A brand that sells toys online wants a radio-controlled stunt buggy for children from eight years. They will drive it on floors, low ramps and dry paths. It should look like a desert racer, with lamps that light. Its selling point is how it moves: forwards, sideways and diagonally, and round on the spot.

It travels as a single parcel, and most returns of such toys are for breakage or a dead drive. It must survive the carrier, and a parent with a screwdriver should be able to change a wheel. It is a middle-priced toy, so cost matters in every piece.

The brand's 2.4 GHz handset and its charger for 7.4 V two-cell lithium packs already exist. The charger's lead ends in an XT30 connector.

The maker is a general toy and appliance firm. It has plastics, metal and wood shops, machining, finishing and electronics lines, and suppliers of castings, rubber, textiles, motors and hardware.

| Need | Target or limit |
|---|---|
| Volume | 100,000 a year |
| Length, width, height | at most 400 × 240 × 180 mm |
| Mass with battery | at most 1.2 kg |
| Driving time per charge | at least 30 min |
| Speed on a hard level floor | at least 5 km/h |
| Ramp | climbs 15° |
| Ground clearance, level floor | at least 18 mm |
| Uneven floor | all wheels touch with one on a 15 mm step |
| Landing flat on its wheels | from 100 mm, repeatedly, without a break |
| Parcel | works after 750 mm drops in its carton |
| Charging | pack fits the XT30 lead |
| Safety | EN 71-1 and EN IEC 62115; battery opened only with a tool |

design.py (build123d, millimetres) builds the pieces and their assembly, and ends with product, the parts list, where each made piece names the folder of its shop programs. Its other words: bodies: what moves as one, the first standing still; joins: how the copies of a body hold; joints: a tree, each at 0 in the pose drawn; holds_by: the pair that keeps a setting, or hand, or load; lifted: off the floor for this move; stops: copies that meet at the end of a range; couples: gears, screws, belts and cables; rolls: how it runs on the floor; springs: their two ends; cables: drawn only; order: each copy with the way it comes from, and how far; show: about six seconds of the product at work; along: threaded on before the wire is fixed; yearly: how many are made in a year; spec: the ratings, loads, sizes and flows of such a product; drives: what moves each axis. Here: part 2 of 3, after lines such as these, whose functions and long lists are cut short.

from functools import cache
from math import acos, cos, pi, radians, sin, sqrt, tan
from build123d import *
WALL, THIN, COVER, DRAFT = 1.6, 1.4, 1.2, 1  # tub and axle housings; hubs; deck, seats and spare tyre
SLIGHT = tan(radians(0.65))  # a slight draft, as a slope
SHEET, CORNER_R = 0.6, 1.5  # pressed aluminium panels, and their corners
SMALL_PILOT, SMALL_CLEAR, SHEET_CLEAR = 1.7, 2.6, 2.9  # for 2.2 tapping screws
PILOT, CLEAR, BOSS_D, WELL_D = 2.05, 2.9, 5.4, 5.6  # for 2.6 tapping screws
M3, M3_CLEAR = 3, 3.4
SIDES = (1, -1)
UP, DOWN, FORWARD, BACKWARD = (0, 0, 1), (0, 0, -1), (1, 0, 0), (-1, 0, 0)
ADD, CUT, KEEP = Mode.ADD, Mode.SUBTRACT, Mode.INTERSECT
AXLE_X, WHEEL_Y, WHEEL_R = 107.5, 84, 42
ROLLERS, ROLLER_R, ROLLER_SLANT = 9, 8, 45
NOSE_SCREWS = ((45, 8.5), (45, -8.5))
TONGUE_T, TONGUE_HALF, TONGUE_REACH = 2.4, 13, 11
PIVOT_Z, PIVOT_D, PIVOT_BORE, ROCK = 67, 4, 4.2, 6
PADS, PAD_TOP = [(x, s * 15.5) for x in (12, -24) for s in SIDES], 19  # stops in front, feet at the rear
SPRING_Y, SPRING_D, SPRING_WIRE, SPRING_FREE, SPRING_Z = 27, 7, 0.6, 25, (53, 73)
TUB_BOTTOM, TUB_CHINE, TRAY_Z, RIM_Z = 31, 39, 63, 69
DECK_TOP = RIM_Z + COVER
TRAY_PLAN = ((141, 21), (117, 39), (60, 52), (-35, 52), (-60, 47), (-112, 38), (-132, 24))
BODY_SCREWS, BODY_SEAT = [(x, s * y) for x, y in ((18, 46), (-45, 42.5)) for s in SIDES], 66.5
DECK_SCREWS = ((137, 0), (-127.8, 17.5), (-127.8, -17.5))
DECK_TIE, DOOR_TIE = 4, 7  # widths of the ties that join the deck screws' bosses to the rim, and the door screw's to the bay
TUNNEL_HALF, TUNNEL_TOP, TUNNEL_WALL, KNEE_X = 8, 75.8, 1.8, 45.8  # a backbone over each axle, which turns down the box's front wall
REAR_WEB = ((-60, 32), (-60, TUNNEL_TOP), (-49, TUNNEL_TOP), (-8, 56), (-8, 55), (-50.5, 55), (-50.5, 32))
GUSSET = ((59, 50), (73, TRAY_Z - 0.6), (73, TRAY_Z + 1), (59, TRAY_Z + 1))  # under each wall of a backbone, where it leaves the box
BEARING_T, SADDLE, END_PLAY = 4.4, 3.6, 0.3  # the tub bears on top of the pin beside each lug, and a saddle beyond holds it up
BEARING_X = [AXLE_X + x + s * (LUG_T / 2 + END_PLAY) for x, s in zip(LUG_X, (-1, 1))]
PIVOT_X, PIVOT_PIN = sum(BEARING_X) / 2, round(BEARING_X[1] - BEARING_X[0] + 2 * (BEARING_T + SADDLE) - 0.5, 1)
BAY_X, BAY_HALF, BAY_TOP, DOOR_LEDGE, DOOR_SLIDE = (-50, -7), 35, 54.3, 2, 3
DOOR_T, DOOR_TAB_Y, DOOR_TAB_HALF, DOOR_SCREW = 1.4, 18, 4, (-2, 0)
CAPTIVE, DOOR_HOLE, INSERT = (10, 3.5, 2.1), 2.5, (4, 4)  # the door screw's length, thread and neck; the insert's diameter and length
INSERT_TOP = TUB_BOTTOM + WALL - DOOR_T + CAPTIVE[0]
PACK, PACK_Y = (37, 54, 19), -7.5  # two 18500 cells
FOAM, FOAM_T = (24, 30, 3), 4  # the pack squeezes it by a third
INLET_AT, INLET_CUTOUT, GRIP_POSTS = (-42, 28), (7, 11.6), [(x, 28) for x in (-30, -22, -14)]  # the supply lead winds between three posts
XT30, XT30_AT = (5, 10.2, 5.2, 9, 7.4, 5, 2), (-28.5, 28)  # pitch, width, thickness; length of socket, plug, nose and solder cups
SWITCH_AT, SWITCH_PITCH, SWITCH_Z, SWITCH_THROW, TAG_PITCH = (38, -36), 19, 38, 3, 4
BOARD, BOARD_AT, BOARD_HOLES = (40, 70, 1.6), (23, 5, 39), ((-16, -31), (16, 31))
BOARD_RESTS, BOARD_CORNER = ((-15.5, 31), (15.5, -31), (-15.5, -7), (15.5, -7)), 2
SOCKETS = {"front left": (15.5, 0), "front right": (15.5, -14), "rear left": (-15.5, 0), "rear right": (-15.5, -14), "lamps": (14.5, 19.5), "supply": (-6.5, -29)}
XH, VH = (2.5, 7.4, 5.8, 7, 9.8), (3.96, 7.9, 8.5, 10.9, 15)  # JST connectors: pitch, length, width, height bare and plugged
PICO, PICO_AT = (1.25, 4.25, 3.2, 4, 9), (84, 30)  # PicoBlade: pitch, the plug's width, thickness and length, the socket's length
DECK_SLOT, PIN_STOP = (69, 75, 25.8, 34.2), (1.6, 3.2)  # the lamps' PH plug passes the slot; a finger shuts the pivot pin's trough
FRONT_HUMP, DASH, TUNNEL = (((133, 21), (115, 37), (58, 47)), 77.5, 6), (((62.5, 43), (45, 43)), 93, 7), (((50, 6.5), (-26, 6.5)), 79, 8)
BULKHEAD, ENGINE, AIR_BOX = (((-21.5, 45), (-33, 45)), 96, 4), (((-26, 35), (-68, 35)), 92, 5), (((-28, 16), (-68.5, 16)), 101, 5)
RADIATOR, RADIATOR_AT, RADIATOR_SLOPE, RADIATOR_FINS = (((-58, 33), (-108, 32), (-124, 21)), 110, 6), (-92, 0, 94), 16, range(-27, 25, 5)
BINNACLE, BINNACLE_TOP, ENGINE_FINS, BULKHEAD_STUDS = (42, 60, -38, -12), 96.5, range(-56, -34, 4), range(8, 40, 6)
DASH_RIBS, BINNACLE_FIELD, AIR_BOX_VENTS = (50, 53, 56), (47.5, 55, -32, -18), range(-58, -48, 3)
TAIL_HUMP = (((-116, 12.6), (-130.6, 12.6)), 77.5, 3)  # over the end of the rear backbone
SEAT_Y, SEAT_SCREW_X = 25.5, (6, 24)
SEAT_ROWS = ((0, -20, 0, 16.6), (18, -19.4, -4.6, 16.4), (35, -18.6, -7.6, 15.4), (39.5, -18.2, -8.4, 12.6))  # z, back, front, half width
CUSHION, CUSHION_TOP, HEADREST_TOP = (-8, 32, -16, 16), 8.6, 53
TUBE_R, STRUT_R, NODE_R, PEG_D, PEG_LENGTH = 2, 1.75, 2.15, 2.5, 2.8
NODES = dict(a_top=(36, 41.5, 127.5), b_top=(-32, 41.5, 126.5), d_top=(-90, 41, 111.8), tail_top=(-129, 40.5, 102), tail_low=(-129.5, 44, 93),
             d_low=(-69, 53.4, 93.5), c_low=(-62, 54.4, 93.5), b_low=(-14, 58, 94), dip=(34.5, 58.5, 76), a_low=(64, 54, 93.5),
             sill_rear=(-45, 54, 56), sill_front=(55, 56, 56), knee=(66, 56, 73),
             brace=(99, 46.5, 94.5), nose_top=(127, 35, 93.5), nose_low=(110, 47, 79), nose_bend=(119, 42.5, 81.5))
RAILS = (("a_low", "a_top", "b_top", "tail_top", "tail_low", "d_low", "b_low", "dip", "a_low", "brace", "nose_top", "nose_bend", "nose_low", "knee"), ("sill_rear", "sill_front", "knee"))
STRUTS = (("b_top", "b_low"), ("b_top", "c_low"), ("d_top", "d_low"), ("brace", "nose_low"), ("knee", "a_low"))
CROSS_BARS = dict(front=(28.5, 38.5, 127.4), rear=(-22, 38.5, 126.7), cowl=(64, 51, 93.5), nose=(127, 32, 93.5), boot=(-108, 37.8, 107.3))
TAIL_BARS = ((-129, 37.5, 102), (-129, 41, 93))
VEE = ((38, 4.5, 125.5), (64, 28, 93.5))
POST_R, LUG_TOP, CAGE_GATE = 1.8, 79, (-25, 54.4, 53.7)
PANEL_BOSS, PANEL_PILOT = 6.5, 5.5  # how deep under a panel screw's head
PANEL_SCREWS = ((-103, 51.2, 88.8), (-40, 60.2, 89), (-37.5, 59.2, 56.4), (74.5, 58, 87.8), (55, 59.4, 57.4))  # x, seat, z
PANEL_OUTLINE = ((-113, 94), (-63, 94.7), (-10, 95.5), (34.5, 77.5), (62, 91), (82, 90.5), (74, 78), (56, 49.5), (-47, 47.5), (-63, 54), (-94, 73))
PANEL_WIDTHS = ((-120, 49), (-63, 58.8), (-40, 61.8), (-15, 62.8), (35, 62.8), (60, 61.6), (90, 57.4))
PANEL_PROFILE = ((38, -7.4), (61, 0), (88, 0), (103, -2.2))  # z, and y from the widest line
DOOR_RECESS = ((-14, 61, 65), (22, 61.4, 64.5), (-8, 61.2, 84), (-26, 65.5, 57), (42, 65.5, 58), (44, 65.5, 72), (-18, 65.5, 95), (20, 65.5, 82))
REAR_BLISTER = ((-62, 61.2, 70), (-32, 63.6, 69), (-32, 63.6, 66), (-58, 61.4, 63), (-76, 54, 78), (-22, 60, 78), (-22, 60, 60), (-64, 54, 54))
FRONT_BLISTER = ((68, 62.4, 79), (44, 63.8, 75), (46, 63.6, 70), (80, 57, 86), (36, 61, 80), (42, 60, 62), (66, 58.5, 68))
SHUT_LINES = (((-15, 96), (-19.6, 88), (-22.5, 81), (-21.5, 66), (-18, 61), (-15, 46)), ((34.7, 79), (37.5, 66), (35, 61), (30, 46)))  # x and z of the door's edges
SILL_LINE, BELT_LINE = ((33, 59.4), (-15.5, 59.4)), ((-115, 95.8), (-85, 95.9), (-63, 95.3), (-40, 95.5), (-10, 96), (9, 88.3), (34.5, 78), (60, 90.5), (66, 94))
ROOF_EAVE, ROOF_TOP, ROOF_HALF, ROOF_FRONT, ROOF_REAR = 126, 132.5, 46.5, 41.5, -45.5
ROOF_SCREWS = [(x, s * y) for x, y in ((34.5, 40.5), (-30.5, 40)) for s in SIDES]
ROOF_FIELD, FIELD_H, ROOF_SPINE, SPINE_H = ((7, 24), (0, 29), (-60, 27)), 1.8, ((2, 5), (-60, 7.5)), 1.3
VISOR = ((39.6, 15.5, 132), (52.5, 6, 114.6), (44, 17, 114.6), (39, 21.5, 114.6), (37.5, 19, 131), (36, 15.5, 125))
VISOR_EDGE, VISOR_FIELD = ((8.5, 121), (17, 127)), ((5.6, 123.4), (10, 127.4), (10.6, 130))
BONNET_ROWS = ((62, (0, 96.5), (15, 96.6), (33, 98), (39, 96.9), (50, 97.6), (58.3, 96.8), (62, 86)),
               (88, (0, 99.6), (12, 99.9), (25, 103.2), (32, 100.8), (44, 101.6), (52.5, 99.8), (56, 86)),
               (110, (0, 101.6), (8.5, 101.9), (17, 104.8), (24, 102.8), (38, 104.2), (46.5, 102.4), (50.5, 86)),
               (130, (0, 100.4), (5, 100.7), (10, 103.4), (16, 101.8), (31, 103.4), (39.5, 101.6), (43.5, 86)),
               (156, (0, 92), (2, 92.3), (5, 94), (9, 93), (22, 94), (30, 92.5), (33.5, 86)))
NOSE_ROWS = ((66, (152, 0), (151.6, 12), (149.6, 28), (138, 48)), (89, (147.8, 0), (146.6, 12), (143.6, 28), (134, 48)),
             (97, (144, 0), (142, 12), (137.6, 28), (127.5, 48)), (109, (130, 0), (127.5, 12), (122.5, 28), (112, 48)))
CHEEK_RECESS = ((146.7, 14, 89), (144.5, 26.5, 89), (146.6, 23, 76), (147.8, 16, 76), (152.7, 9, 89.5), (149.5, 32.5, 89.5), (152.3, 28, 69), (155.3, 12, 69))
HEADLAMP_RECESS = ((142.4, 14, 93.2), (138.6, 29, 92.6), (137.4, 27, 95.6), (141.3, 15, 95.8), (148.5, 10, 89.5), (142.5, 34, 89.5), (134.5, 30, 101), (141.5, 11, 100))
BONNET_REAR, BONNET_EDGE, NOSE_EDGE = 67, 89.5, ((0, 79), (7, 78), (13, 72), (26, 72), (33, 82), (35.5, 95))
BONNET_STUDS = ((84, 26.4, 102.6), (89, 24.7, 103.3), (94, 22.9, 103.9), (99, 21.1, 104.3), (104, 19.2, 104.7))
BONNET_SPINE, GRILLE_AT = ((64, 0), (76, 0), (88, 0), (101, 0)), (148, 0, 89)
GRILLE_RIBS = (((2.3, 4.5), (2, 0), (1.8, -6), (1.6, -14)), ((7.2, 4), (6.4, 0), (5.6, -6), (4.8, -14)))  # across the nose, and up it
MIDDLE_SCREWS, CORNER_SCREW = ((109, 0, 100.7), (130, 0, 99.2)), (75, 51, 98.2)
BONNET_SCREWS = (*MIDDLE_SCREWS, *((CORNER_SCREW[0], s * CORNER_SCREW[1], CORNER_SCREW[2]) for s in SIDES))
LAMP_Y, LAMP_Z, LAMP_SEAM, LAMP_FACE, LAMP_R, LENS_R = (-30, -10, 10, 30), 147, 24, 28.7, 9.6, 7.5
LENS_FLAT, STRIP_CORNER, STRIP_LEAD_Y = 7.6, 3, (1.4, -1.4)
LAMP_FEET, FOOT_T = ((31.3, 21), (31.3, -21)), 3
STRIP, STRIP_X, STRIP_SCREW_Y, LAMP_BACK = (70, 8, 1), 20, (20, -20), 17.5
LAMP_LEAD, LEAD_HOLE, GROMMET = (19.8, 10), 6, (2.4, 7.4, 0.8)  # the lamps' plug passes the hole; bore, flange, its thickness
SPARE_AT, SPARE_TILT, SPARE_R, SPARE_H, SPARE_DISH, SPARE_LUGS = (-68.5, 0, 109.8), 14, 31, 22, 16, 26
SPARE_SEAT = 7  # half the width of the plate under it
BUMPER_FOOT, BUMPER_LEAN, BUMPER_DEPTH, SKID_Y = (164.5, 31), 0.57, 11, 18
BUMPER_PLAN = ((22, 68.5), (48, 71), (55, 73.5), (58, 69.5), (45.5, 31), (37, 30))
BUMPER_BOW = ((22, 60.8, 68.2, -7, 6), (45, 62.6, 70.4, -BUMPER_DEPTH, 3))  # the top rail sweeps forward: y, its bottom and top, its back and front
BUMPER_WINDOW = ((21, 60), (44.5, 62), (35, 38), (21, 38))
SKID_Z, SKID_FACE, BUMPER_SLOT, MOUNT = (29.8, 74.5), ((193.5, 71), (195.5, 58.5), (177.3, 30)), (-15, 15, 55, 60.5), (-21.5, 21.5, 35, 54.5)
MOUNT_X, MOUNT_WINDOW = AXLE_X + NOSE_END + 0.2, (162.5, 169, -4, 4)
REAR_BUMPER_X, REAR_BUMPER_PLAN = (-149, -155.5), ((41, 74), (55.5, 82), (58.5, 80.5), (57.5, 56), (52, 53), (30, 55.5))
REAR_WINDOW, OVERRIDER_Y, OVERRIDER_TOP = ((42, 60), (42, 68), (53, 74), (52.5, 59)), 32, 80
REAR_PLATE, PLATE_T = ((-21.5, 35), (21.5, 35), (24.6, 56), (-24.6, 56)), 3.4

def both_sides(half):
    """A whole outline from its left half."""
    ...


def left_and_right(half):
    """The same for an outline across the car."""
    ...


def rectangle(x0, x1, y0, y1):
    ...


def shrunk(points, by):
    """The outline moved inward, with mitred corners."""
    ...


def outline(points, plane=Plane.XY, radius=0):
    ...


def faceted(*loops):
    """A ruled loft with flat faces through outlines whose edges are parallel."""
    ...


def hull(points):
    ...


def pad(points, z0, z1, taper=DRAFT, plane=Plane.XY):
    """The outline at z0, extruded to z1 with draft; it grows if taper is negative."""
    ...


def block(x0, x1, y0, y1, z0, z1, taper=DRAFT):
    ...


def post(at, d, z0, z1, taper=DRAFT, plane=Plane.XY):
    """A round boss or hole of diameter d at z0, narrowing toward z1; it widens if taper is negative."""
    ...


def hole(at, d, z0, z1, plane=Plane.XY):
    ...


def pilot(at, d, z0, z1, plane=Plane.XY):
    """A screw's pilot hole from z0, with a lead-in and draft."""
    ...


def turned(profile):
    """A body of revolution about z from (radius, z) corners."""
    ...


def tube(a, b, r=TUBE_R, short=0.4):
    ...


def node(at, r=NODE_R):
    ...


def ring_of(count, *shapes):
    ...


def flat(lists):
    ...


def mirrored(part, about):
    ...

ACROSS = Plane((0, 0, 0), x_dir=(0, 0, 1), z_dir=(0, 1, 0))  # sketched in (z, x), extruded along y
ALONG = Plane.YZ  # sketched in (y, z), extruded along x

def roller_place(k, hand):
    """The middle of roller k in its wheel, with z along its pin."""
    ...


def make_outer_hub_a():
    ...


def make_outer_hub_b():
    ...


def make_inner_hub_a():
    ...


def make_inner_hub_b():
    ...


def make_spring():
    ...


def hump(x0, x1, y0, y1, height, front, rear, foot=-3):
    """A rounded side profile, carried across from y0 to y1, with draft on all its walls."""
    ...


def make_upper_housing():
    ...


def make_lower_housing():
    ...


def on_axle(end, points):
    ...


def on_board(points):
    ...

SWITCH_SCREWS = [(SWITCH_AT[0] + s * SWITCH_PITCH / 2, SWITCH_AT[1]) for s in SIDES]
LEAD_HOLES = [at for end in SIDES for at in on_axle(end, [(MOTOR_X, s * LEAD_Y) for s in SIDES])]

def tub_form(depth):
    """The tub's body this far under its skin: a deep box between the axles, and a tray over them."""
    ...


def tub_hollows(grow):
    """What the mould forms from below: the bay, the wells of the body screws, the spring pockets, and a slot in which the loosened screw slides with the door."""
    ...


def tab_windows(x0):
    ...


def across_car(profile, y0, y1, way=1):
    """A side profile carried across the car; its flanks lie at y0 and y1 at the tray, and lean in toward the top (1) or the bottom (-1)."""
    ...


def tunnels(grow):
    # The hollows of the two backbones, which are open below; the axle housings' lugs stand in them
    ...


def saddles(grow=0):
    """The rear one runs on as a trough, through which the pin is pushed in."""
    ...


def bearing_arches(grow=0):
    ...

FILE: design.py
def pivot_bearings():
    # A wall across the backbone beside each lug takes landings, knocks on a wheel and the thrust of a crash
    rear, front, half, low = *BEARING_X, TUNNEL_HALF + 1, PIVOT_Z - 4.6
    r = PIVOT_D / 2 + WALL
    return [block(rear - BEARING_T, rear, -half, half, TUNNEL_TOP - 1, low, 0.6), block(KNEE_X - 1, rear - 1, -r, r, RIM_Z - 3.4, low, 0.6),
            across_car([(KNEE_X - 1, RIM_Z - 3.5), (KNEE_X + 7.2, TUNNEL_TOP - 1), (rear - 1, TUNNEL_TOP - 1), (rear - 1, RIM_Z - 3.5)], -r, r),
            block(front + 0.1, front + BEARING_T, -half, half, TRAY_Z, TUNNEL_TOP, 0.6),
            block(front + 1, front + BEARING_T + SADDLE + WALL, -r - 1, r + 1, TRAY_Z + 1, RIM_Z, 0.6), block(front + 1, front + BEARING_T + SADDLE + WALL, -r - 1, r + 1, TRAY_Z + 1, low, 0.6)]


def make_tub():
    floor, tray = TUB_BOTTOM + WALL, TRAY_Z + WALL
    feet = on_axle(-1, PADS)
    with BuildPart() as inside:
        add(tub_hollows(THIN) + tunnels(TUNNEL_WALL))
        add([across_car(REAR_WEB, *sorted((s * (TUNNEL_HALF - 0.1), s * (TUNNEL_HALF + TUNNEL_WALL - 0.1)))) for s in SIDES])
        add([post(at, 5.4, RIM_Z, BODY_SEAT + 1) for at in BODY_SCREWS])
        add([block(x - 3.3, x + 3.3, *sorted((y, y * 1.2)), BODY_SEAT + THIN, floor - 1, -0.6) for x, y in BODY_SCREWS])
        add([post(at, 4.6, BOARD_AT[2], floor - 1, -DRAFT) for at in on_board(BOARD_HOLES)] + [post(at, 3, BOARD_AT[2], floor - 1, -DRAFT) for at in on_board(BOARD_RESTS)])
        add([post(at, 4.4, SWITCH_Z, floor - 1, -DRAFT) for at in SWITCH_SCREWS] + [post(DOOR_SCREW, 2 * INSERT[0], INSERT_TOP, floor, -DRAFT)])
        add([post(at, 4.6, RIM_Z, tray - 1, -DRAFT) for at in DECK_SCREWS] + [post(at, 2.6, BAY_TOP + 7, BAY_TOP + 1, -DRAFT) for at in GRIP_POSTS])
        add([block(*sorted((x, x * 1.1)), y - DECK_TIE / 2, y + DECK_TIE / 2, RIM_Z, tray - 1, -DRAFT) for x, y in DECK_SCREWS])
        add(block(BAY_X[1] + THIN / 2, DOOR_SCREW[0], -DOOR_TIE / 2, DOOR_TIE / 2, INSERT_TOP, floor, -DRAFT))
        add(block(-200, 200, -80, 80, TUB_BOTTOM + 1, 90, 0), mode=KEEP)
        add(block(-200, 200, -80, 80, 0, RIM_Z, 0) - tub_form(WALL / 2), mode=CUT)
    with BuildPart() as tub:
        add(tub_form(0))
        add(tub_form(WALL), mode=CUT)
        add(inside.part)
        add([post(at, 6, WHEEL_R + PAD_TOP, TRAY_Z + 1, -DRAFT) for at in feet])
        add([across_car([(end * x, z) for x, z in GUSSET], *sorted((s * TUNNEL_HALF, s * (TUNNEL_HALF + TUNNEL_WALL + 0.4))), -1) for end in SIDES for s in SIDES])
        add(tub_hollows(0) + tunnels(0), mode=CUT)
        add(pivot_bearings())
        add(saddles() + bearing_arches(), mode=CUT)
        add([post((AXLE_X, s * SPRING_Y), 4.6, SPRING_Z[1] + 0.5, SPRING_Z[1] - 2.5, 8) for s in SIDES])
        add(block(BAY_X[0] - 1, BAY_X[1] + 1, PACK_Y + PACK[1] / 2 + 0.4, PACK_Y + PACK[1] / 2 + 1.6, BAY_TOP - 8, BAY_TOP + 1, -DRAFT))
        add([block(*sorted((x + s * 2.6, x - s * 0.4)), y - 0.6, y + 0.6, floor + 3, BAY_TOP + 0.5, -0.6) for x, s in zip(BAY_X, SIDES) for y in (PACK_Y - 16, PACK_Y + 16)])
        add(tab_windows(BAY_X[0] - 5), mode=CUT)
        add([hole(at, SMALL_CLEAR, BODY_SEAT - 1, RIM_Z + 1) for at in BODY_SCREWS] + [hole(at, CLEAR, 55, tray + 1) for at in feet] + [hole(at, 10, TRAY_Z - 1, tray + 1) for at in LEAD_HOLES], mode=CUT)
        add(flat(pilot(at, SMALL_PILOT, RIM_Z, TRAY_Z - 1) for at in DECK_SCREWS), mode=CUT)
        add(flat(pilot(at, SMALL_PILOT, BOARD_AT[2], floor - 0.6) for at in on_board(BOARD_HOLES)) + flat(pilot(at, SMALL_PILOT, SWITCH_Z, floor - 1) for at in SWITCH_SCREWS), mode=CUT)
        add([hole(DOOR_SCREW, INSERT[0] - 0.1, INSERT_TOP - INSERT[1], INSERT_TOP), post(DOOR_SCREW, INSERT[0] + 0.6, INSERT_TOP + 0.1, INSERT_TOP - 0.4, 45),
             hole(DOOR_SCREW, M3_CLEAR, floor, INSERT_TOP)], mode=CUT)
        add(block(SWITCH_AT[0] - 3.8, SWITCH_AT[0] + 3.8, SWITCH_AT[1] - 2.2, SWITCH_AT[1] + 2.2, TUB_BOTTOM - 1, floor + 1, 0), mode=CUT)
        add(Pos(*INLET_AT, BAY_TOP) * Box(*INLET_CUTOUT, 6, mode=Mode.PRIVATE), mode=CUT)
    return tub.part


def make_battery_door():
    # Two tabs slide in over the tub's floor, and one screw holds it. The screw's thread is wound once through the narrow hole, and then keeps it on the door
    x0, top = BAY_X[0] - DOOR_LEDGE + 0.3, TUB_BOTTOM + WALL
    with BuildPart() as door:
        extrude(outline(rectangle(x0, DOOR_SCREW[0] + 4.1, 0.4 - BAY_HALF - DOOR_LEDGE, BAY_HALF + DOOR_LEDGE - 0.4), Plane.XY.offset(top), 1), -DOOR_T)
        add([block(x0 - 2.6, x0 + 1.6, s * DOOR_TAB_Y - DOOR_TAB_HALF, s * DOOR_TAB_Y + DOOR_TAB_HALF, top, top + DOOR_T, 0) for s in SIDES])
        add([block(x0, x0 + 1.6, s * DOOR_TAB_Y - DOOR_TAB_HALF, s * DOOR_TAB_Y + DOOR_TAB_HALF, top - 1, top + 1, 0) for s in SIDES])
        add(hole(DOOR_SCREW, DOOR_HOLE, TUB_BOTTOM, top + 1), mode=CUT)
        add([block(x, x + 1.2, -8, 8, TUB_BOTTOM, TUB_BOTTOM + 0.55, 20) for x in (-16, -13, -10)], mode=CUT)
    return door.part


def radiator_plane():
    return Plane(Pos(RADIATOR_AT) * Rot(0, -RADIATOR_SLOPE, 0))


@cache
def deck_form(depth):
    """Front hump, dash, tunnel, bulkhead, dummy engine and radiator, this far under their skin."""
    foot = RIM_Z - depth
    mound = lambda half, top, taper: pad(shrunk(both_sides(half), depth * (1 - tan(radians(taper)))), foot, top - depth, taper)
    with BuildPart() as radiator:
        add(mound(*RADIATOR))
        split(bisect_by=radiator_plane().offset(-depth), keep=Keep.BOTTOM)
    with BuildPart() as form:
        add([mound(*part) for part in (FRONT_HUMP, DASH, TUNNEL)])
        add(pad(shrunk(rectangle(*BINNACLE), depth * 0.9), foot, BINNACLE_TOP - depth, 6))
        add([mound(*part) for part in (BULKHEAD, ENGINE, AIR_BOX)] + [radiator.part, mound(*TAIL_HUMP)])
    return form.part


def make_deck():
    slope = radiator_plane()
    with BuildPart() as deck:
        extrude(outline(both_sides(TRAY_PLAN), Plane.XY.offset(RIM_Z)), COVER)
        add(deck_form(0))
        for side in SIDES:
            add([hump(-57, -35, side * 24 - 2, side * 24 + 2, 96, 3, 3, foot=91), post((-46, side * 7), 4.4, 100.5, 103, 5), post((-36, side * 7), 4.4, 100.5, 103, 5)])
            add([block(x, x + 1.3, *sorted((side * 14.5, side * 31.5)), 91.5, 94.2, 3) for x in ENGINE_FINS])
            add([block(-26.6, -25.2, side * y - 0.7, side * y + 0.7, 95, 97.5, 3) for y in BULKHEAD_STUDS])
            for x in RADIATOR_FINS:
                add(faceted(*([slope.from_local_coords((x + dx + shift, side * y, z)) for dx, z in ((0, -0.3), (2.8, -0.3), (2.2, 1.2), (1.2, 1.2))] for y, shift in ((2, 0), (21, 4)))))
        add([block(x, x + 1.2, -6, 36, DASH[1] - 0.5, DASH[1] + 0.6, 10) for x in DASH_RIBS] + [block(*BINNACLE_FIELD, BINNACLE_TOP - 0.5, BINNACLE_TOP + 0.6, 20)])
        add([block(x, x + 1.2, -11, 11, AIR_BOX[1] - 0.5, AIR_BOX[1] + 1, 3) for x in AIR_BOX_VENTS])
        add([block(x, x + 1.5, -4, 4, 78.5, 80, 5) for x in (4, 9, 14)] + [post((30, 0), 4, 78.5, 84, 8)])
        add(deck_form(COVER), mode=CUT)
        (x, y), top, stop = PICO_AT, FRONT_HUMP[1], PIVOT_X - PIVOT_PIN / 2 - 0.4
        add([block(x - 4, x + 4, *sorted((y + s * (PICO[1] / 2 + 0.7), y + s * (PICO[1] / 2 + 1.7))), top - 0.5, top + 2) for s in SIDES])  # they locate the lamps' socket
        add(block(stop - PIN_STOP[0], stop, -PIN_STOP[1] / 2, PIN_STOP[1] / 2, top - 0.5, PIVOT_Z - 1, 0.6))
        add([hole(at, SMALL_CLEAR, RIM_Z - 1, DECK_TOP + 1) for at in (*BODY_SCREWS, *DECK_SCREWS, *((x, s * SEAT_Y) for x in SEAT_SCREW_X for s in SIDES))], mode=CUT)
        add(block(*DECK_SLOT, top + 1, top - 2), mode=CUT)  # for the lamps' lead
    return deck.part


@cache
def seat_form(depth):
    rows = [(z - depth * (k in (0, len(SEAT_ROWS) - 1)), *rest) for k, (z, *rest) in enumerate(SEAT_ROWS)]
    with BuildPart() as cushion:
        extrude(outline(shrunk(rectangle(*CUSHION), depth * 0.95), Plane.XY.offset(-depth), 5 - depth), CUSHION_TOP, taper=3)
        fillet(cushion.edges().group_by(Axis.Z)[-1], 3 - depth)
    with BuildPart() as headrest:
        extrude(outline(shrunk(rectangle(-17.9, -8.7, -10, 10), depth), Plane.XY.offset(33), 3.6 - depth), HEADREST_TOP - 33 - depth, taper=2)
        fillet(headrest.edges().group_by(Axis.Z)[-1], 2.2 - depth)
    with BuildPart() as form:
        loft([outline(shrunk(rectangle(back, front, -half, half), depth), Plane.XY.offset(z), 3.5 - depth) for z, back, front, half in rows], ruled=True)
        add([cushion.part, headrest.part])
    return form.part


def make_seat():
    """A bucket seat, hollow from below; it stands on z = 0."""
    lean = Plane((-2.4, 0, 9), x_dir=(0, 1, 0), z_dir=(1, 0, tan(radians(12))))
    with BuildPart() as seat:
        add(seat_form(0))
        with BuildSketch(lean):
            with Locations((0, 8)):
                Rectangle(17, 20)
            with Locations((0, 18)):
                Ellipse(8.5, 4)
        extrude(amount=1.1, both=True, taper=0)
        for side in SIDES:
            add(Solid.make_loft([Wire.make_ellipse(a, b, Plane((x, side * y, z))) for x, y, z, a, b in ((-1, 13.3, 5, 5.5, 2.2), (-4.2, 13.2, 19, 4.6, 1.9), (-7.9, 12.6, 33, 1.6, 1.2))]))
            add(hump(2, 29, side * 12.6 - 1.9, side * 12.6 + 1.9, 11.2, 3.5, 1, foot=6.5))
        add([block(x, x + 1, -9, 9, CUSHION_TOP + 0.1, CUSHION_TOP - 0.4, 20) for x in (10, 15, 20)], mode=CUT)
        add(seat_form(COVER), mode=CUT)
        add([post((x, 0), 4.6, 0, CUSHION_TOP - 1, -DRAFT) for x in SEAT_SCREW_X])
        add(flat(pilot((x, 0), SMALL_PILOT, 0, 6.5) for x in SEAT_SCREW_X), mode=CUT)
    return seat.part


# ---- Bumpers
def bumper_x(z, ahead=0):
    """The leaning plane in which the front bumper's frame is widest."""
    return BUMPER_FOOT[0] + (z - BUMPER_FOOT[1]) * BUMPER_LEAN + ahead


def leaning(points, *rows):
    """A loft through an outline across the car: rows of (distance ahead of that plane, inset)."""
    return faceted(*([(bumper_x(z, ahead), y, z) for y, z in shrunk(points, inset)] for ahead, inset in rows))


def tongue(face):
    # Goes between the halves of the axle housing's nose, under two of its screws
    with BuildPart() as part:
        section = rectangle(-TONGUE_HALF, TONGUE_HALF, WHEEL_R, WHEEL_R + TONGUE_T)
        rows = ((MOUNT_X - TONGUE_REACH, 0.3), (MOUNT_X - TONGUE_REACH + 1, 0), (face, 0))
        add(faceted(*([(x, y, z) for y, z in shrunk(section, lead_in + (MOUNT_X - 2.9 - x) * SLIGHT)] for x, lead_in in rows)))
        add([hole(at, CLEAR, WHEEL_R - 1, WHEEL_R + 4) for at in on_axle(1, NOSE_SCREWS)], mode=CUT)
    return part.part


def skid(side):
    """One of the two deep ribs on the front bumper."""
    profile = [*SKID_FACE, (bumper_x(SKID_Z[0]), SKID_Z[0]), (bumper_x(30, -9), 30.2), (bumper_x(69, -6), 69), (186.5, 74.2), (bumper_x(SKID_Z[1]), SKID_Z[1])]
    return hull([(x, side * SKID_Y + s * (4 - abs(x - bumper_x(z)) * 0.02), z) for x, z in profile for s in SIDES])


def skid_hollows(side):
    # Cored from behind: under, inside and above the mount
    pockets = ((0, 1.9, [(155, 31.6), (176.4, 32), (177.8, 34.2), (155, 34.6)]),
               (-0.45, 1.45, [(bumper_x(37.5, -1), 37.5), (179.7, 37.8), (188.6, 51.7), (bumper_x(52, -1), 52)]),
               (0, 1.9, [(164, 54.8), (191, 55.3), (193.3, 58.8), (191.5, 70), (188.6, 72.3), (164, 72.8)]))
    return [hull([(x, side * (SKID_Y + shift) + s * (half - (x - bumper_x(z)) * SLIGHT), z) for x, z in profile for s in SIDES]) for shift, half, profile in pockets]


def bow(depth):
    """The swept nose of the top rail, this far under its skin."""
    def section(side, y, low, high, _, front):
        corners = ((-2 * depth, low + depth), (front - 1.5 - 1.5 * depth, low + 0.4 + depth), (front - 2 * depth, low + 2.6), (front - 2 * depth, high - 3),
                   (front - 1.8 - 1.5 * depth, high - 0.5 - depth), (-2 * depth, high - depth))
        return [(bumper_x(z, ahead), side * (y - depth - ahead * 0.2), z) for ahead, z in corners]
    inner, outer = BUMPER_BOW
    rows = [section(-1, *outer), section(-1, *inner), section(1, *inner), section(1, *outer)]
    return [hull(a + b) for a, b in zip(rows, rows[1:])]


def bow_relief():
    """What the sweep leaves open behind the top rail; between the skids only a slim bar is left."""
    corners = [(y, back, z) for y, _, _, back, _ in BUMPER_BOW for z in (57, 76)] + [(BUMPER_BOW[1][0], -20, z) for z in (56.4, 76)]
    return [hull([(bumper_x(z, ahead), s * y, z) for y, ahead, z in corners for s in SIDES]), leaning(rectangle(-14.6, 14.6, 58, 76), (-20, -0.3), (-2.5, 0))]


def make_front_bumper():
    plan, back = left_and_right(BUMPER_PLAN), -BUMPER_DEPTH
    windows = [[(s * y, z) for y, z in BUMPER_WINDOW] for s in SIDES] + [rectangle(*BUMPER_SLOT)]
    mount = rectangle(*MOUNT)
    with BuildPart() as room:
        add([leaning(plan, (back - 1, 1.9), (-0.2, 2.1)), *bow(2)])
        add([leaning(w, (back - 2, -1.5), (1, -1.9)) for w in windows], mode=CUT)
        add([leaning(rectangle(y - 0.7, y + 0.7, 61, 76), (back - 2, 0.15), (5, -0.05)) for y in (-46, -34, 0, 34, 46)], mode=CUT)
    with BuildPart() as bumper:
        add(leaning(plan, (back, 0.25), (0, 0), (3.5, 3)))
        add([leaning(w, (back - 1, -0.25), (0, 0), (4, -0.9)) for w in windows], mode=CUT)
        add(leaning(rectangle(-14.5, 14.5, 25, 53.5), (1.8, 0), (5, -0.2)), mode=CUT)
        add(bow_relief(), mode=CUT)
        add(bow(0) + [skid(s) for s in SIDES])
        add(room.part, mode=CUT)
        add(hull([(MOUNT_X, y, z) for y, z in shrunk(mount, 0.35)] + [(bumper_x(z, 0.2), y, z) for y, z in mount]))
        add(hull([(MOUNT_X - 1, y, z) for y, z in shrunk(mount, 1.9)] + [(bumper_x(z, -0.2), y, z) for y, z in shrunk(mount, 2.25)]), mode=CUT)
        add(flat(skid_hollows(s) for s in SIDES), mode=CUT)
        add(pad(rectangle(-22.6, 22.6, 20, 60), MOUNT_X, 140, -DRAFT, ALONG), mode=CUT)
        add(tongue(bumper_x(WHEEL_R, 1.2)))
        add(block(*MOUNT_WINDOW, 56, 51.5), mode=CUT)
    return bumper.part


def make_rear_bumper():
    front, back = REAR_BUMPER_X
    plan = left_and_right(REAR_BUMPER_PLAN)
    windows = [[(s * y, z) for y, z in REAR_WINDOW] for s in SIDES]
    upright = lambda points, *rows: faceted(*([(x, y, z) for y, z in shrunk(points, inset)] for x, inset in rows))
    with BuildPart() as room:
        add(upright(plan, (front + 1, 1.6), (back + 0.2, 1.8)))
        add([upright(w, (front + 2, -1.4), (back - 1, -1.7)) for w in windows], mode=CUT)
        add([upright(rectangle(y - 0.7, y + 0.7, 50, 85), (front + 2, 0.15), (back - 1, 0)) for y in (-12, 12)], mode=CUT)
    with BuildPart() as bumper:
        add(upright(plan, (front, 0.2), (back, 0), (back - 1.8, 1.4)))
        add([upright(w, (front + 1, -0.2), (back, 0), (back - 2, -0.6)) for w in windows], mode=CUT)
        add([upright(rectangle(s * OVERRIDER_Y - 4, s * OVERRIDER_Y + 4, 54, OVERRIDER_TOP), (front - 2, 2), (front - 4, 0.1), (back, 0), (back - 3.6, 1.4)) for s in SIDES])
        add(upright(REAR_PLATE, (-MOUNT_X, 0), (-MOUNT_X - PLATE_T, 0.06)))
        add(upright(rectangle(-25, 25, 54.9, 54.9 + PLATE_T), (back + 0.5, 0), (0.1 - MOUNT_X - PLATE_T, 0.15)))
        add(room.part, mode=CUT)
        add([upright(rectangle(s * OVERRIDER_Y - 2, s * OVERRIDER_Y + 2, 57, OVERRIDER_TOP - 2.2), (front, 0), (back - 1.6, 0.2)) for s in SIDES], mode=CUT)
        add(tongue(MOUNT_X + 1).rotate(Axis.Z, 180))
    return bumper.part


# ---- Electrical parts
def make_control_board():
    with BuildPart() as board:
        extrude(outline(rectangle(-BOARD[0] / 2, BOARD[0] / 2, -BOARD[1] / 2, BOARD[1] / 2), radius=BOARD_CORNER), BOARD[2])
        add([hole(at, SMALL_CLEAR, -1, 3) for at in BOARD_HOLES], mode=CUT)
        add([hole((SOCKETS["supply"][0] + s * VH[0] / 2, SOCKETS["supply"][1]), 1.7, -1, 3) for s in SIDES], mode=CUT)
    return board.part


def make_led_strip():
    with BuildPart() as board:
        extrude(outline(rectangle(-STRIP[0] / 2, STRIP[0] / 2, -STRIP[1] / 2, STRIP[1] / 2), radius=STRIP_CORNER), STRIP[2])
        add([hole((y, 0), SMALL_CLEAR, -1, 3) for y in STRIP_SCREW_Y], mode=CUT)
    return board.part


def make_grommet():
    """Its groove takes the roof, whose painted face is at z = 0. It is slit on one side, to go round the lead."""
    bore_r, flange_r, lip = GROMMET[0] / 2, GROMMET[1] / 2, GROMMET[2]
    with BuildPart() as grommet:
        add(turned(rectangle(bore_r, flange_r, -SHEET - lip, lip)))
        add([turned(rectangle(LEAD_HOLE / 2, flange_r + 1, -SHEET, 0)), block(0, flange_r + 1, -0.05, 0.05, -3, 3, 0)], mode=CUT)
    return grommet.part


def make_battery():
    with BuildPart() as pack:
        with BuildSketch(Plane.XZ):
            RectangleRounded(PACK[0], PACK[2], 8.5)
        extrude(amount=PACK[1] / 2, both=True)
    return pack.part


def make_foam_pad():
    with BuildPart() as foam:
        with BuildSketch():
            RectangleRounded(*FOAM)
        extrude(amount=FOAM_T)
    return foam.part


def make_socket(pitch, length, width, height, plugged):
    """Two poles, with its keyway."""
    x, y = length / 2, width / 2
    with BuildPart() as socket:
        add(block(-x, x, -y, y, 0, height, 0))
        add([block(0.8 - x, x - 0.8, 0.8 - y, y - 0.8, 2, plugged, 0), block(-1, 1, -y - 1, 0, 3, plugged, 0)], mode=CUT)
    return socket.part


def make_plug(pitch, length, width, height, plugged):
    x, y = length / 2 - 0.82, width / 2 - 0.82
    with BuildPart() as plug:
        add([block(-x, x, -y, y, 2, plugged - 1, 0), block(-x - 0.7, x + 0.7, -y, y, plugged - 1, plugged, 0), block(-0.9, 0.9, -y - 0.7, 0, 3.2, plugged - 1, 0)])
    return plug.part


def xt30_body(x0, x1, inset=0):
    """Two bevelled corners key it; it lies on z = 0, and the halves meet at x = 0."""
    y, z = XT30[1] / 2, XT30[2]
    return pad(shrunk([(-y, 0), (y - 1.5, 0), (y, 1.5), (y, z - 1.5), (y - 1.5, z), (-y, z)], inset), x0, x1, 0, ALONG)


def solder_cups(x0, x1):
    return [hole((s * XT30[0] / 2, XT30[2] / 2), 2.4, x0, x1, ALONG) for s in SIDES]


def make_bay_socket():
    """The car's half, on a flying lead."""
    *_, length, _, nose, cups = XT30
    with BuildPart() as socket:
        add([xt30_body(-length, 0), *solder_cups(-length, -length - cups)])
        add(xt30_body(-nose - 0.2, 1, 0.7), mode=CUT)
    return socket.part


def make_bay_plug():
    """The pack's half, which also goes into the charger."""
    *_, length, nose, cups = XT30
    with BuildPart() as plug:
        add([xt30_body(0, length), xt30_body(-nose, 0, 0.72), *solder_cups(length, length + cups)])
    return plug.part


def make_lamp_socket():
    """It lies on z = 0 with its mouth toward +x, and has a keyway."""
    _, width, thickness, depth, length = PICO
    with BuildPart() as socket:
        add(block(-length / 2, length / 2, -width / 2 - 0.6, width / 2 + 0.6, 0, thickness + 1.2, 0))
        add([block(length / 2 - depth + 1, length, -y, y, 0.58, top, 0) for y, top in ((width / 2 + 0.02, thickness + 0.62), (0.6, thickness + 2))], mode=CUT)
    return socket.part


def make_lamp_plug():
    _, width, thickness, depth, length = PICO
    with BuildPart() as plug:
        add([block(length / 2 - depth + 1, length / 2 + 1, -y, y, 0.6, top, 0) for y, top in ((width / 2, thickness + 0.6), (0.5, thickness + 1.1))])
    return plug.part


def make_switch():
    """Slide switch with two ears, which bear on z = 0; its lever points down, and joins the middle tag to the one that it is slid toward."""
    with BuildPart() as switch:
        add([block(-6.5, 6.5, -3.5, 3.5, 0, 7, 0), block(-12, 12, -3.5, 3.5, 0, 0.5, 0), *(block(x - 0.3, x + 0.3, -1, 1, 7, 10, 0) for x in (-TAG_PITCH, 0, TAG_PITCH))])
        add([hole((s * SWITCH_PITCH / 2, 0), SMALL_CLEAR, -1, 1) for s in SIDES], mode=CUT)
        add([block(-1.5 - SWITCH_THROW / 2, 1.5 + SWITCH_THROW / 2, -1.6, 1.6, -1, 1, 0), block(-5.5, 5.5, -2.6, 2.6, 0.5, 3.6, 0)], mode=CUT)
    return switch.part


def make_switch_lever():
    with BuildPart() as lever:
        add([block(-1.5, 1.5, -1.5, 1.5, TUB_BOTTOM - SWITCH_Z - 1, 1, 0), block(-3.6, 3.6, -2.55, 2.55, 0.55, 3.55, 0)])
    return lever.part


# ---- Roll cage
def on_tube(a, b, x):
    """The point at x on the tube between two nodes."""
    a, b = Vector(NODES[a]), Vector(NODES[b])
    return a + (b - a) * ((x - a.X) / (b.X - a.X))

def cage_posts():
    # Foot and head of the two uprights behind the side panel, which carry the lugs for the body screws
    return [(on_tube("sill_rear", "sill_front", x), on_tube(*rail, x)) for (x, _), rail in zip(BODY_SCREWS[::2], (("b_low", "dip"), ("d_low", "b_low")))]


def cage_tubes():
    """The two ends and the radius of each tube of the left side."""
    rails = [(NODES[a], NODES[b], TUBE_R) for rail in RAILS for a, b in zip(rail, rail[1:])]
    return rails + [(NODES[a], NODES[b], STRUT_R) for a, b in STRUTS] + [(foot, head, POST_R) for foot, head in cage_posts()]


def cage_lugs():
    """x and y of each body screw, and y of its upright."""
    return [(x, y, foot.Y + (head.Y - foot.Y) * (LUG_TOP - foot.Z) / (head.Z - foot.Z)) for (x, y), (foot, head) in zip(BODY_SCREWS[::2], cage_posts())]


def cage_tabs():
    """The upper panel screws hang on tabs: the screw's height, and the point of the rail above it."""
    rails = (("tail_low", "d_low"), ("d_low", "b_low"), ("a_low", "brace"))
    return [(z, on_tube(*rail, x)) for (x, _, z), rail in zip((screw for screw in PANEL_SCREWS if screw[2] > LUG_TOP), rails)]


def peg_holes():
    return [(x, y, z) for x, y, z in (*CROSS_BARS.values(), *TAIL_BARS)]


def panel_bosses():
    return [post((z, x), 4.8, seat - PANEL_BOSS, seat - SHEET, 0.8, ACROSS) for x, seat, z in PANEL_SCREWS]


def upright_bosses():
    """Under the screws of the roof, and of the bonnet's corner: x, y and the screw's seat."""
    return [*((x, y, ROOF_TOP - 0.5) for x, y in ROOF_SCREWS[::2]), CORNER_SCREW]


@cache
def make_left_cage():
    used = {name for rail in RAILS for name in rail}
    with BuildPart() as cage:
        add([node(NODES[name]) for name in sorted(used)])
        for a, b, r in cage_tubes():
            add(tube(a, b, r))
        add([pad(rectangle(DECK_TOP - 0.06, LUG_TOP, x - 2.2, x + 2.2), root, y - 2.4, 0.6, ACROSS) for x, y, root in cage_lugs()])
        add(panel_bosses())
        add(pad(rectangle(CAGE_GATE[2], CAGE_GATE[2] + TUBE_R, CAGE_GATE[0] - 2.2, CAGE_GATE[0] + 2.2), CAGE_GATE[1], CAGE_GATE[1] + 1.4, 0, ACROSS))  # a flat for the gate
        add([pad(rectangle(z, rail.Z, rail.X - 1.6, rail.X + 1.6), rail.Y - 1.1, rail.Y + 1.1, 0, ACROSS) for z, rail in cage_tabs()])
        add([post((z, x), 4.6, y, y + 4.2, 2, ACROSS) for x, y, z in peg_holes()])
        add([post((x, y), 4.5, seat - SHEET, seat - PANEL_BOSS, 0) for x, y, seat in upright_bosses()])
        add([hole((z, x), PEG_D + 0.12, y - 2, y + PEG_LENGTH + 0.3, ACROSS) for x, y, z in peg_holes()], mode=CUT)
        add([hole((z, x), 4.4, y - 3, y, ACROSS) for x, y, z in peg_holes()], mode=CUT)
        add(flat(pilot((z, x), SMALL_PILOT, seat - SHEET, seat - PANEL_PILOT, ACROSS) for x, seat, z in PANEL_SCREWS), mode=CUT)
        add([hole((z, x), 7, seat - SHEET, seat + 5, ACROSS) for x, seat, z in PANEL_SCREWS], mode=CUT)
        add(flat(cage_slide_holes()), mode=CUT)
    return cage.part


def cage_slide_holes():
    """The pilot holes that open upward, and those that open downward."""
    return (flat(pilot((x, y), SMALL_PILOT, seat - SHEET, seat - PANEL_PILOT) for x, y, seat in upright_bosses()),
            flat(pilot(at, SMALL_PILOT, DECK_TOP, LUG_TOP - 1.2) for at in BODY_SCREWS[::2]))


def make_right_cage():
    return mirrored(make_left_cage(), Plane.XZ)


def cross_bar(x, y, z, r=TUBE_R):
    """A tube across the car with a peg at each end."""
    half = [(0, y + PEG_LENGTH), (PEG_D / 2 - 0.3, y + PEG_LENGTH), (PEG_D / 2, y + PEG_LENGTH - 0.3), (PEG_D / 2, y), (r, y)]
    return Plane((x, 0, z), z_dir=(0, 1, 0)) * turned(half + [(radius, -end) for radius, end in reversed(half)])


def spare_place():
    return Pos(SPARE_AT) * Rot(0, -SPARE_TILT, 0)


def top_tubes():
    """The lengthwise tubes of the cage's top, each as its corners."""
    under = lambda x, y: tuple(Plane(spare_place()).from_local_coords((x, y, -STRUT_R - 0.05)))
    across = lambda name, y: (CROSS_BARS[name][0], y, CROSS_BARS[name][2])
    (top_x, top_y, top_z), (low_x, low_y, low_z) = VEE
    lines = [(across("cowl", 0), (100, 0, 96), across("nose", 0))]
    for s in SIDES:
        lines += [(across("rear", s * top_y), across("front", s * top_y), (top_x, s * top_y, top_z), (low_x, s * low_y, low_z)),
                  (across("rear", s * 14), under(36, s * 14), under(-34, s * 14), across("boot", s * 14))]
    return lines


def top_bosses():
    """The bosses for the light bar and the bonnet: x, y, the height of their tube, and of their seat."""
    lamps = [(x, y, CROSS_BARS["front"][2], ROOF_TOP - SHEET) for x, y in LAMP_FEET]
    return lamps + [(x, y, z, seat - SHEET) for (x, y, seat), z in zip(MIDDLE_SCREWS, (95.2, CROSS_BARS["nose"][2]))]


def vee_gusset(side):
    # Fills the crotch between a windscreen strut and the cowl bar
    top, low = (Vector(x, side * y, z) for x, y, z in VEE)
    across = (top - low).cross(Vector(UP)).normalized() * (STRUT_R - 0.05)
    end = low + (top - low) * 0.14
    return hull([low + across, low - across, end + across, end - across, *(Vector(*tuple(end + (low - end) * 0.03 + across * (0.95 * s))[:2], low.Z) for s in SIDES)])


def make_cage_top():
    seat = Plane(spare_place())
    with BuildPart() as top:
        add([cross_bar(*bar) for bar in CROSS_BARS.values()])
        for line in top_tubes():
            add([node(corner, STRUT_R + 0.15) for corner in line[1:-1] if corner[0] != CROSS_BARS["front"][0]])
            for a, b in zip(line, line[1:]):
                add(tube(a, b, STRUT_R))
        add([vee_gusset(s) for s in SIDES])
        add(faceted(*([seat.from_local_coords((x + lean, y, z)) for x, y in rectangle(-SPARE_SEAT, SPARE_SEAT, -14, 14)] for lean, z in ((0, 0), (-0.55, -2.4)))))
        add(hole(tuple(seat.from_local_coords((0, 0, -1.2))), 3.4, SPARE_AT[2] - 6, SPARE_AT[2] + 3), mode=CUT)
        add([post((x, y), 4.6, z, end) for x, y, z, high in top_bosses() for end in (z - 2, high)])
        add(flat(pilot(at, SMALL_PILOT, ROOF_TOP - SHEET, 126.4) for at in LAMP_FEET) + flat(pilot((x, y), SMALL_PILOT, z - SHEET, z - PANEL_PILOT) for x, y, z in MIDDLE_SCREWS), mode=CUT)
    return top.part


def make_tail_frame():
    (x, top_y, top_z), (_, low_y, low_z) = TAIL_BARS
    with BuildPart() as tail:
        add([cross_bar(*bar) for bar in TAIL_BARS])
        add([pad([(s * y, z) for y, z in ((18, low_z), (low_y - 1.2, low_z), (top_y - 0.6, top_z), (23, top_z))], x - 0.8, x + 0.8, 0, ALONG) for s in SIDES])
    return tail.part


# ---- Pressed panels. Each form is all that lies this far under the painted face; the panel is the skin between two forms, trimmed
# The blanks' cut edges are brushed round on both sides before pressing, which isn't drawn
def dimple(at, seat, depth, plane=Plane.XY, flare=62):
    """A screw's flat seat, sunk in a panel."""
    return post(at, 5.2 + depth * 0.5, seat - depth, seat - depth + 5, -flare, plane)


def bead(form, path, plane, height, half):
    """A V-shaped rib along a path that is sketched on a plane and dropped onto a form; a groove, if its height is negative."""
    out, cones = plane.z_dir, []
    for at in path:
        skin = max((point for point, _ in form.find_intersection_points(Axis(plane.from_local_coords(at), out))), key=out.dot)
        cones.append([skin + out * height, *(skin - out * (2 * height) + plane.x_dir.rotate(Axis((0, 0, 0), out), turn) * (3 * half) for turn in range(0, 360, 45))])
    return [hull(a + b) for a, b in zip(cones, cones[1:])]


@cache
def side_panel_form(depth):
    with BuildPart() as form:
        add(faceted(*([(x, 30, PANEL_PROFILE[0][0]), *((x, width + y, z) for z, y in PANEL_PROFILE), (x, 30, PANEL_PROFILE[-1][0])] for x, width in PANEL_WIDTHS)))
        lines = [bead(form.part, [(z, x) for x, z in line], ACROSS, -0.4, 1) for line in (*SHUT_LINES, SILL_LINE)]
        add(bead(form.part, [(z, x) for x, z in BELT_LINE], ACROSS, -0.9, 1.9), mode=CUT)
        add(flat(lines), mode=CUT)
        add(hull(DOOR_RECESS), mode=CUT)
        add(hull(REAR_BLISTER))
        add(hull(FRONT_BLISTER))
        add([dimple((z, x), seat, 0, ACROSS) for x, seat, z in PANEL_SCREWS], mode=CUT)
    return form.part.moved(Pos(0, -depth, 0))


@cache
def make_left_panel():
    with BuildPart() as panel:
        extrude(outline([(z, x) for x, z in PANEL_OUTLINE], ACROSS.offset(35), 1), 35, dir=(0, 1, 0))
        add(side_panel_form(0), mode=KEEP)
        add(side_panel_form(SHEET), mode=CUT)
        add([hole((z, x), SHEET_CLEAR, seat - 2, seat + 1, ACROSS) for x, seat, z in PANEL_SCREWS], mode=CUT)
    return panel.part


def make_right_panel():
    return mirrored(make_left_panel(), Plane.XZ)


def emboss(half, z, height, depth):
    """A raised field on a level panel, with flanks of 30 degrees."""
    return pad(shrunk(both_sides(half), depth * 0.27), z + height - depth, z - depth - 0.6, -60)


@cache
def roof_form(depth):
    slope = 18
    with BuildPart() as form:
        plan = shrunk(rectangle(-70, ROOF_FRONT, -ROOF_HALF, ROOF_HALF), depth / cos(radians(slope)) - 12 * tan(radians(slope)))
        add(pad(plan, ROOF_EAVE - 12, ROOF_TOP - depth, slope))
        fillet(form.edges().filter_by(lambda e: e.center().Z > ROOF_EAVE - 11), 2.4 - depth)
        add([emboss(ROOF_FIELD, ROOF_TOP, FIELD_H, depth), emboss(ROOF_SPINE, ROOF_TOP + FIELD_H, SPINE_H, depth)])
        shift = Vector(-0.8, 0, -0.6) * depth
        add(hull([Vector(x, s * (y - depth * 0.6), z) + shift for x, y, z in VISOR for s in SIDES]))
        (x0, _, z0), (x1, _, z1) = VISOR[:2]
        on_visor = lambda inset, rise: [Vector(x0 + (z - z0) * (x1 - x0) / (z1 - z0) + rise, y, z) + shift for y, z in shrunk(left_and_right(VISOR_FIELD), inset)]
        add(hull(on_visor(0, 0.6) + on_visor(-1.5, -0.3)))
        add([dimple(at, ROOF_TOP - 0.5, depth) for at in ROOF_SCREWS], mode=CUT)
    return form.part


def make_roof():
    with BuildPart() as trim:
        extrude(outline(both_sides(((60, 55), (ROOF_REAR - 2, 55), (ROOF_REAR + 2, 40), (-37, 28))), Plane.XY.offset(ROOF_EAVE)), 20)
        extrude(outline(rectangle(ROOF_REAR + 0.4, 70, ROOF_EAVE, 150), Plane.XZ, CORNER_R), 60, both=True, mode=KEEP)
        extrude(outline(left_and_right(VISOR_EDGE), ALONG.offset(35)), 20, dir=(1, 0, 0))
    with BuildPart() as roof:
        add(roof_form(0))
        add(trim.part, mode=KEEP)
        add(roof_form(SHEET), mode=CUT)
        add([hole(at, SHEET_CLEAR, ROOF_EAVE, 140) for at in (*ROOF_SCREWS, *LAMP_FEET)] + [hole(LAMP_LEAD, LEAD_HOLE, ROOF_EAVE, 140)], mode=CUT)
    return roof.part


@cache
def bonnet_form(depth):
    with BuildPart() as top:
        sections = []
        for x, *half in BONNET_ROWS:
            corners = left_and_right([*half[1:], (half[-1][0] + 5, 60)])
            with BuildSketch(ALONG.offset(x), mode=Mode.PRIVATE) as section:
                add(Face(Wire.make_polygon(shrunk(corners, depth))))
                fillet(section.vertices().filter_by(lambda v: abs(abs(v.X) - half[-2][0]) < 0.8), 2.6 - depth)
            sections.append(section.sketch)
        loft(sections)
    with BuildPart() as form:
        rows = [(z, [(x - depth * (1.05 + 0.5 * (z > 95)), y) for x, y in half]) for z, *half in NOSE_ROWS]
        add(Solid.make_loft([Wire.make_polygon([(*p, z) for p in both_sides([*half, (half[-1][0] - 40, 90), (50, 90)])]) for z, half in rows]))
        add(top.part, mode=KEEP)
        grille = Plane(GRILLE_AT, x_dir=(0, 1, 0), z_dir=(1, 0, 0.35))
        add(bead(form.part, BONNET_SPINE, Plane.XY, 0.8, 1.8) + flat(bead(form.part, [(s * y, up) for y, up in line], grille, 0.5, 1.1) for line in GRILLE_RIBS for s in SIDES))
        for s in SIDES:
            add(hull([(x - depth * 1.1, s * y, z) for x, y, z in CHEEK_RECESS]), mode=CUT)
            add(hull([(x - depth, s * y, z - depth * 0.8) for x, y, z in HEADLAMP_RECESS]), mode=CUT)
            add([post((x, s * y), 4.6 - depth * 0.6, z - depth - 0.9, z - depth + 0.55, 52) for x, y, z in BONNET_STUDS])
        add([dimple((x, y), z, depth, flare=42) for x, y, z in BONNET_SCREWS], mode=CUT)
    return form.part


def make_bonnet():
    with BuildPart() as trim:
        extrude(outline([(BONNET_REAR, 92), (92, 90), (118, BONNET_EDGE), (165, BONNET_EDGE), (165, 115), (BONNET_REAR, 115)], Plane.XZ, CORNER_R), 70, both=True)
        extrude(outline(left_and_right(NOSE_EDGE), ALONG.offset(138)), 25, dir=(1, 0, 0))
    with BuildPart() as bonnet:
        add(bonnet_form(0))
        add(trim.part, mode=KEEP)
        add(bonnet_form(SHEET), mode=CUT)
        add([hole((x, y), SHEET_CLEAR, z - 2, z + 1) for x, y, z in BONNET_SCREWS], mode=CUT)
    return bonnet.part


# ---- Light bar and spare tyre
def lamp_axis(y):
    return Plane((LAMP_SEAM, y, LAMP_Z), x_dir=(0, 1, 0), z_dir=(1, 0, 0))


def lens_seat():
    # Its two flats keep the lens's flutes upright
    with BuildPart() as seat:
        add(turned([(0, -0.1), (LENS_R + 1, -0.1), (LENS_R + 1, 1.1), (LENS_R + 0.13, 1.1), (LENS_R + 0.04, 6), (0, 6)]))
        add(block(-LENS_FLAT - 0.1, LENS_FLAT + 0.1, -10, 10, -1, 7, 0), mode=KEEP)
    return seat.part


def make_lamp_front():
    face = LAMP_FACE - LAMP_SEAM
    with BuildPart() as front:
        with BuildSketch(ALONG.offset(LAMP_SEAM)):
            add([Face(Wire.make_polygon(r)) for r in (rectangle(-30, 30, LAMP_Z - 5.6, LAMP_Z + 5.6), rectangle(-15, 15, ROOF_TOP, LAMP_Z), rectangle(-35, 35, ROOF_TOP, ROOF_TOP + FOOT_T),
                                                    rectangle(25, 35, ROOF_TOP, LAMP_Z), rectangle(-35, -25, ROOF_TOP, LAMP_Z))])
            with Locations((0, 139)):
                SlotOverall(8.5, 4, rotation=90, mode=CUT)
        extrude(amount=2.8)
        add([lamp_axis(y) * turned([(0, 0), (LAMP_R, 0), (LAMP_R - 0.1, face - 1), (LAMP_R - 1, face), (0, face)]) for y in LAMP_Y])
        with BuildSketch(Plane.XY.offset(ROOF_TOP)):
            for x, y in LAMP_FEET:
                with Locations((x, y)):
                    Circle(3.8)
                Polygon((LAMP_SEAM + 1, y - 5.8), (x + 1, y - 3.65), (x + 1, y + 3.65), (LAMP_SEAM + 1, y + 5.8), align=None)
        feet = extrude(amount=FOOT_T + 1, mode=Mode.PRIVATE)
        add(split(feet, bisect_by=Plane((LAMP_FEET[0][0], 0, ROOF_TOP + FOOT_T), z_dir=(SLIGHT, 0, 1)), keep=Keep.BOTTOM, mode=Mode.PRIVATE))
        add([post((y, LAMP_Z), 4.2, LAMP_SEAM + 0.5, STRIP_X + STRIP[2], DRAFT, ALONG) for y in STRIP_SCREW_Y])
        add([lamp_axis(y) * lens_seat() for y in LAMP_Y], mode=CUT)
        add([hole(at, SMALL_CLEAR, ROOF_TOP - 1, ROOF_TOP + FOOT_T + 1) for at in LAMP_FEET], mode=CUT)
        add(flat(pilot((y, LAMP_Z), SMALL_PILOT, STRIP_X + STRIP[2], LAMP_SEAM + 2.1, ALONG) for y in STRIP_SCREW_Y), mode=CUT)
    return front.part


@cache
def lamp_back_form(depth):
    with BuildPart() as pod:
        with BuildSketch(Plane.XZ):
            with BuildLine():
                ThreePointArc((LAMP_R - 0.3 - depth, 0), (7.3 - depth * 0.9, -7.6 + depth * 0.4), (2.6 - depth * 0.3, -12.6 + depth))
                Polyline((2.6 - depth * 0.3, -12.6 + depth), (0, -12.6 + depth), (0, 1), (LAMP_R - 0.3 - depth, 1), (LAMP_R - 0.3 - depth, 0))
            make_face()
        revolve(axis=Axis.Z)
    with BuildPart() as form:
        add([lamp_axis(y) * pod.part for y in LAMP_Y])
        add(pad(shrunk(rectangle(-30, 30, LAMP_Z - 5.6, LAMP_Z + 5.6), depth), LAMP_SEAM + 1, LAMP_BACK + depth, DRAFT, ALONG))
        add([pad(shrunk(rectangle(y - 5, y + 5, ROOF_TOP, LAMP_Z - 1), depth), LAMP_SEAM + 1, 14.5 + depth, DRAFT, ALONG) for y in LAMP_Y])
    return form.part


def lamp_lead_notch():
    return pad(rectangle(LAMP_LEAD[1] - 3.9, LAMP_LEAD[1] + 3.9, ROOF_TOP - 1, ROOF_TOP + 3), LAMP_SEAM + 1, 15.9, DRAFT, ALONG)


def make_lamp_back():
    with BuildPart() as back:
        add(lamp_back_form(0))
        add([lamp_back_form(1.3), lamp_lead_notch()], mode=CUT)
        split(bisect_by=ALONG.offset(LAMP_SEAM), keep=Keep.BOTTOM)
        add([post((y, LAMP_Z), 4.6, STRIP_X, LAMP_BACK + 1, -DRAFT, ALONG) for y in STRIP_SCREW_Y])
        add([hole((y, LAMP_Z), SMALL_CLEAR, LAMP_BACK - 1, LAMP_SEAM, ALONG) for y in STRIP_SCREW_Y], mode=CUT)
    return back.part


def make_lens():
    """Fluted both ways; its flange is trapped between the light bar's halves."""
    face = LAMP_FACE - LAMP_SEAM + 0.2
    with BuildPart() as lens:
        add(turned([(0, 3), (6.1, 3), (6.2, 0), (LENS_R + 0.9, 0), (LENS_R + 0.9, 0.95), (LENS_R, 0.95), (LENS_R - 0.08, face - 0.5), (LENS_R - 0.6, face), (0, face)]))
        add(block(-LENS_FLAT, LENS_FLAT, -10, 10, -1, 6, 0), mode=KEEP)
        for turn in (0, 90):
            add([faceted(*([(x + dx, y, face + dz) for dx, dz in ((-0.7, 0.1), (0, -0.4), (0.7, 0.1))] for y in (-9, 9))).rotate(Axis.Z, turn) for x in (-4.5, -1.5, 1.5, 4.5)], mode=CUT)
    return lens.part


def spare_form(depth, grow=0):
    """The tyre's carcass and its dished middle, this far under the skin; grow gives the tread's face."""
    r, top = SPARE_R - 1.6 + grow - depth, SPARE_H - 1.2 + grow * 0.75 - depth
    with BuildPart() as form:
        with BuildSketch(Plane.XZ) as profile:
            Polygon((0, -depth), (r, -depth), (r - 0.4, top), (13.5 + depth * 0.8, top), (11.5 + depth * 0.8, SPARE_DISH - depth), (0, SPARE_DISH - depth), align=None)
            fillet(profile.vertices().group_by(Axis.Y)[-1].sort_by(Axis.X)[-1], 3.6 + grow - depth)
        revolve(axis=Axis.Z)
    return form.part


def make_spare_tyre():
    with BuildPart() as tyre:
        add(spare_form(0, 1.6))
        add([post((0, 0), 43, SPARE_H + 1, 10, 5), *ring_of(SPARE_LUGS, block(18, SPARE_R + 2, -1.4, 1.4, SPARE_H + 1, -1, 0.8))], mode=CUT)
        add(ring_of(SPARE_LUGS // 2, block(18, 25, -3.4, 3.4, SPARE_H + 1, 10).rotate(Axis.Z, 180 / SPARE_LUGS)), mode=CUT)
        add(spare_form(0))
        add(spare_form(COVER), mode=CUT)
        add([post((0, 0), BOSS_D, 0, SPARE_DISH - 1, -DRAFT), post((0, 0), 9, SPARE_DISH - 0.5, SPARE_DISH + 1.2, 20)])
        add(pilot((0, 0), PILOT, 0, SPARE_DISH - 1.5), mode=CUT)
    return tyre.part


# ---- Where the copies stand
CORNERS = {"front left": (1, 1), "front right": (1, -1), "rear left": (-1, 1), "rear right": (-1, -1)}  # end, side
WHEEL_TURN = {1: 178, -1: 250}
OVER = Rot(180, 0, 0)


def facing(at, way):
    return Plane(at, z_dir=way).location


def drive_place(end, side, x=0, y=0):
    """On an axis of a gear train, with z outward and y up."""
    return Plane((end * (AXLE_X + x), side * y, WHEEL_R), x_dir=(-side, 0, 0), z_dir=(0, side, 0)).location


def wheel_place(end, side, y=WHEEL_Y):
    return drive_place(end, side, 0, y) * Rot(0, 0, 90 + side * (90 - WHEEL_TURN[end]))


def strip_place():
    return Plane((STRIP_X, 0, LAMP_Z), x_dir=(0, 1, 0), z_dir=FORWARD).location


def socket_place(name):
    return Pos(BOARD_AT) * Pos(*SOCKETS[name], BOARD[2]) * Rot(0, 0, 90 * (name in CORNERS))


ROLLER_PLACES = [wheel_place(end, side) * roller_place(k, end * side) for end, side in CORNERS.values() for k in range(ROLLERS)]

if __name__ == "__main__":
    corners = list(CORNERS.values())
    right_hand, left_hand = [c for c in corners if c[0] == c[1]], [c for c in corners if c[0] != c[1]]
    upper_housing, lower_housing, seat, lens, spring = make_upper_housing(), make_lower_housing(), make_seat(), make_lens(), make_spring()
    outer_a, outer_b, inner_a, inner_b = make_outer_hub_a(), make_outer_hub_b(), make_inner_hub_a(), make_inner_hub_b()
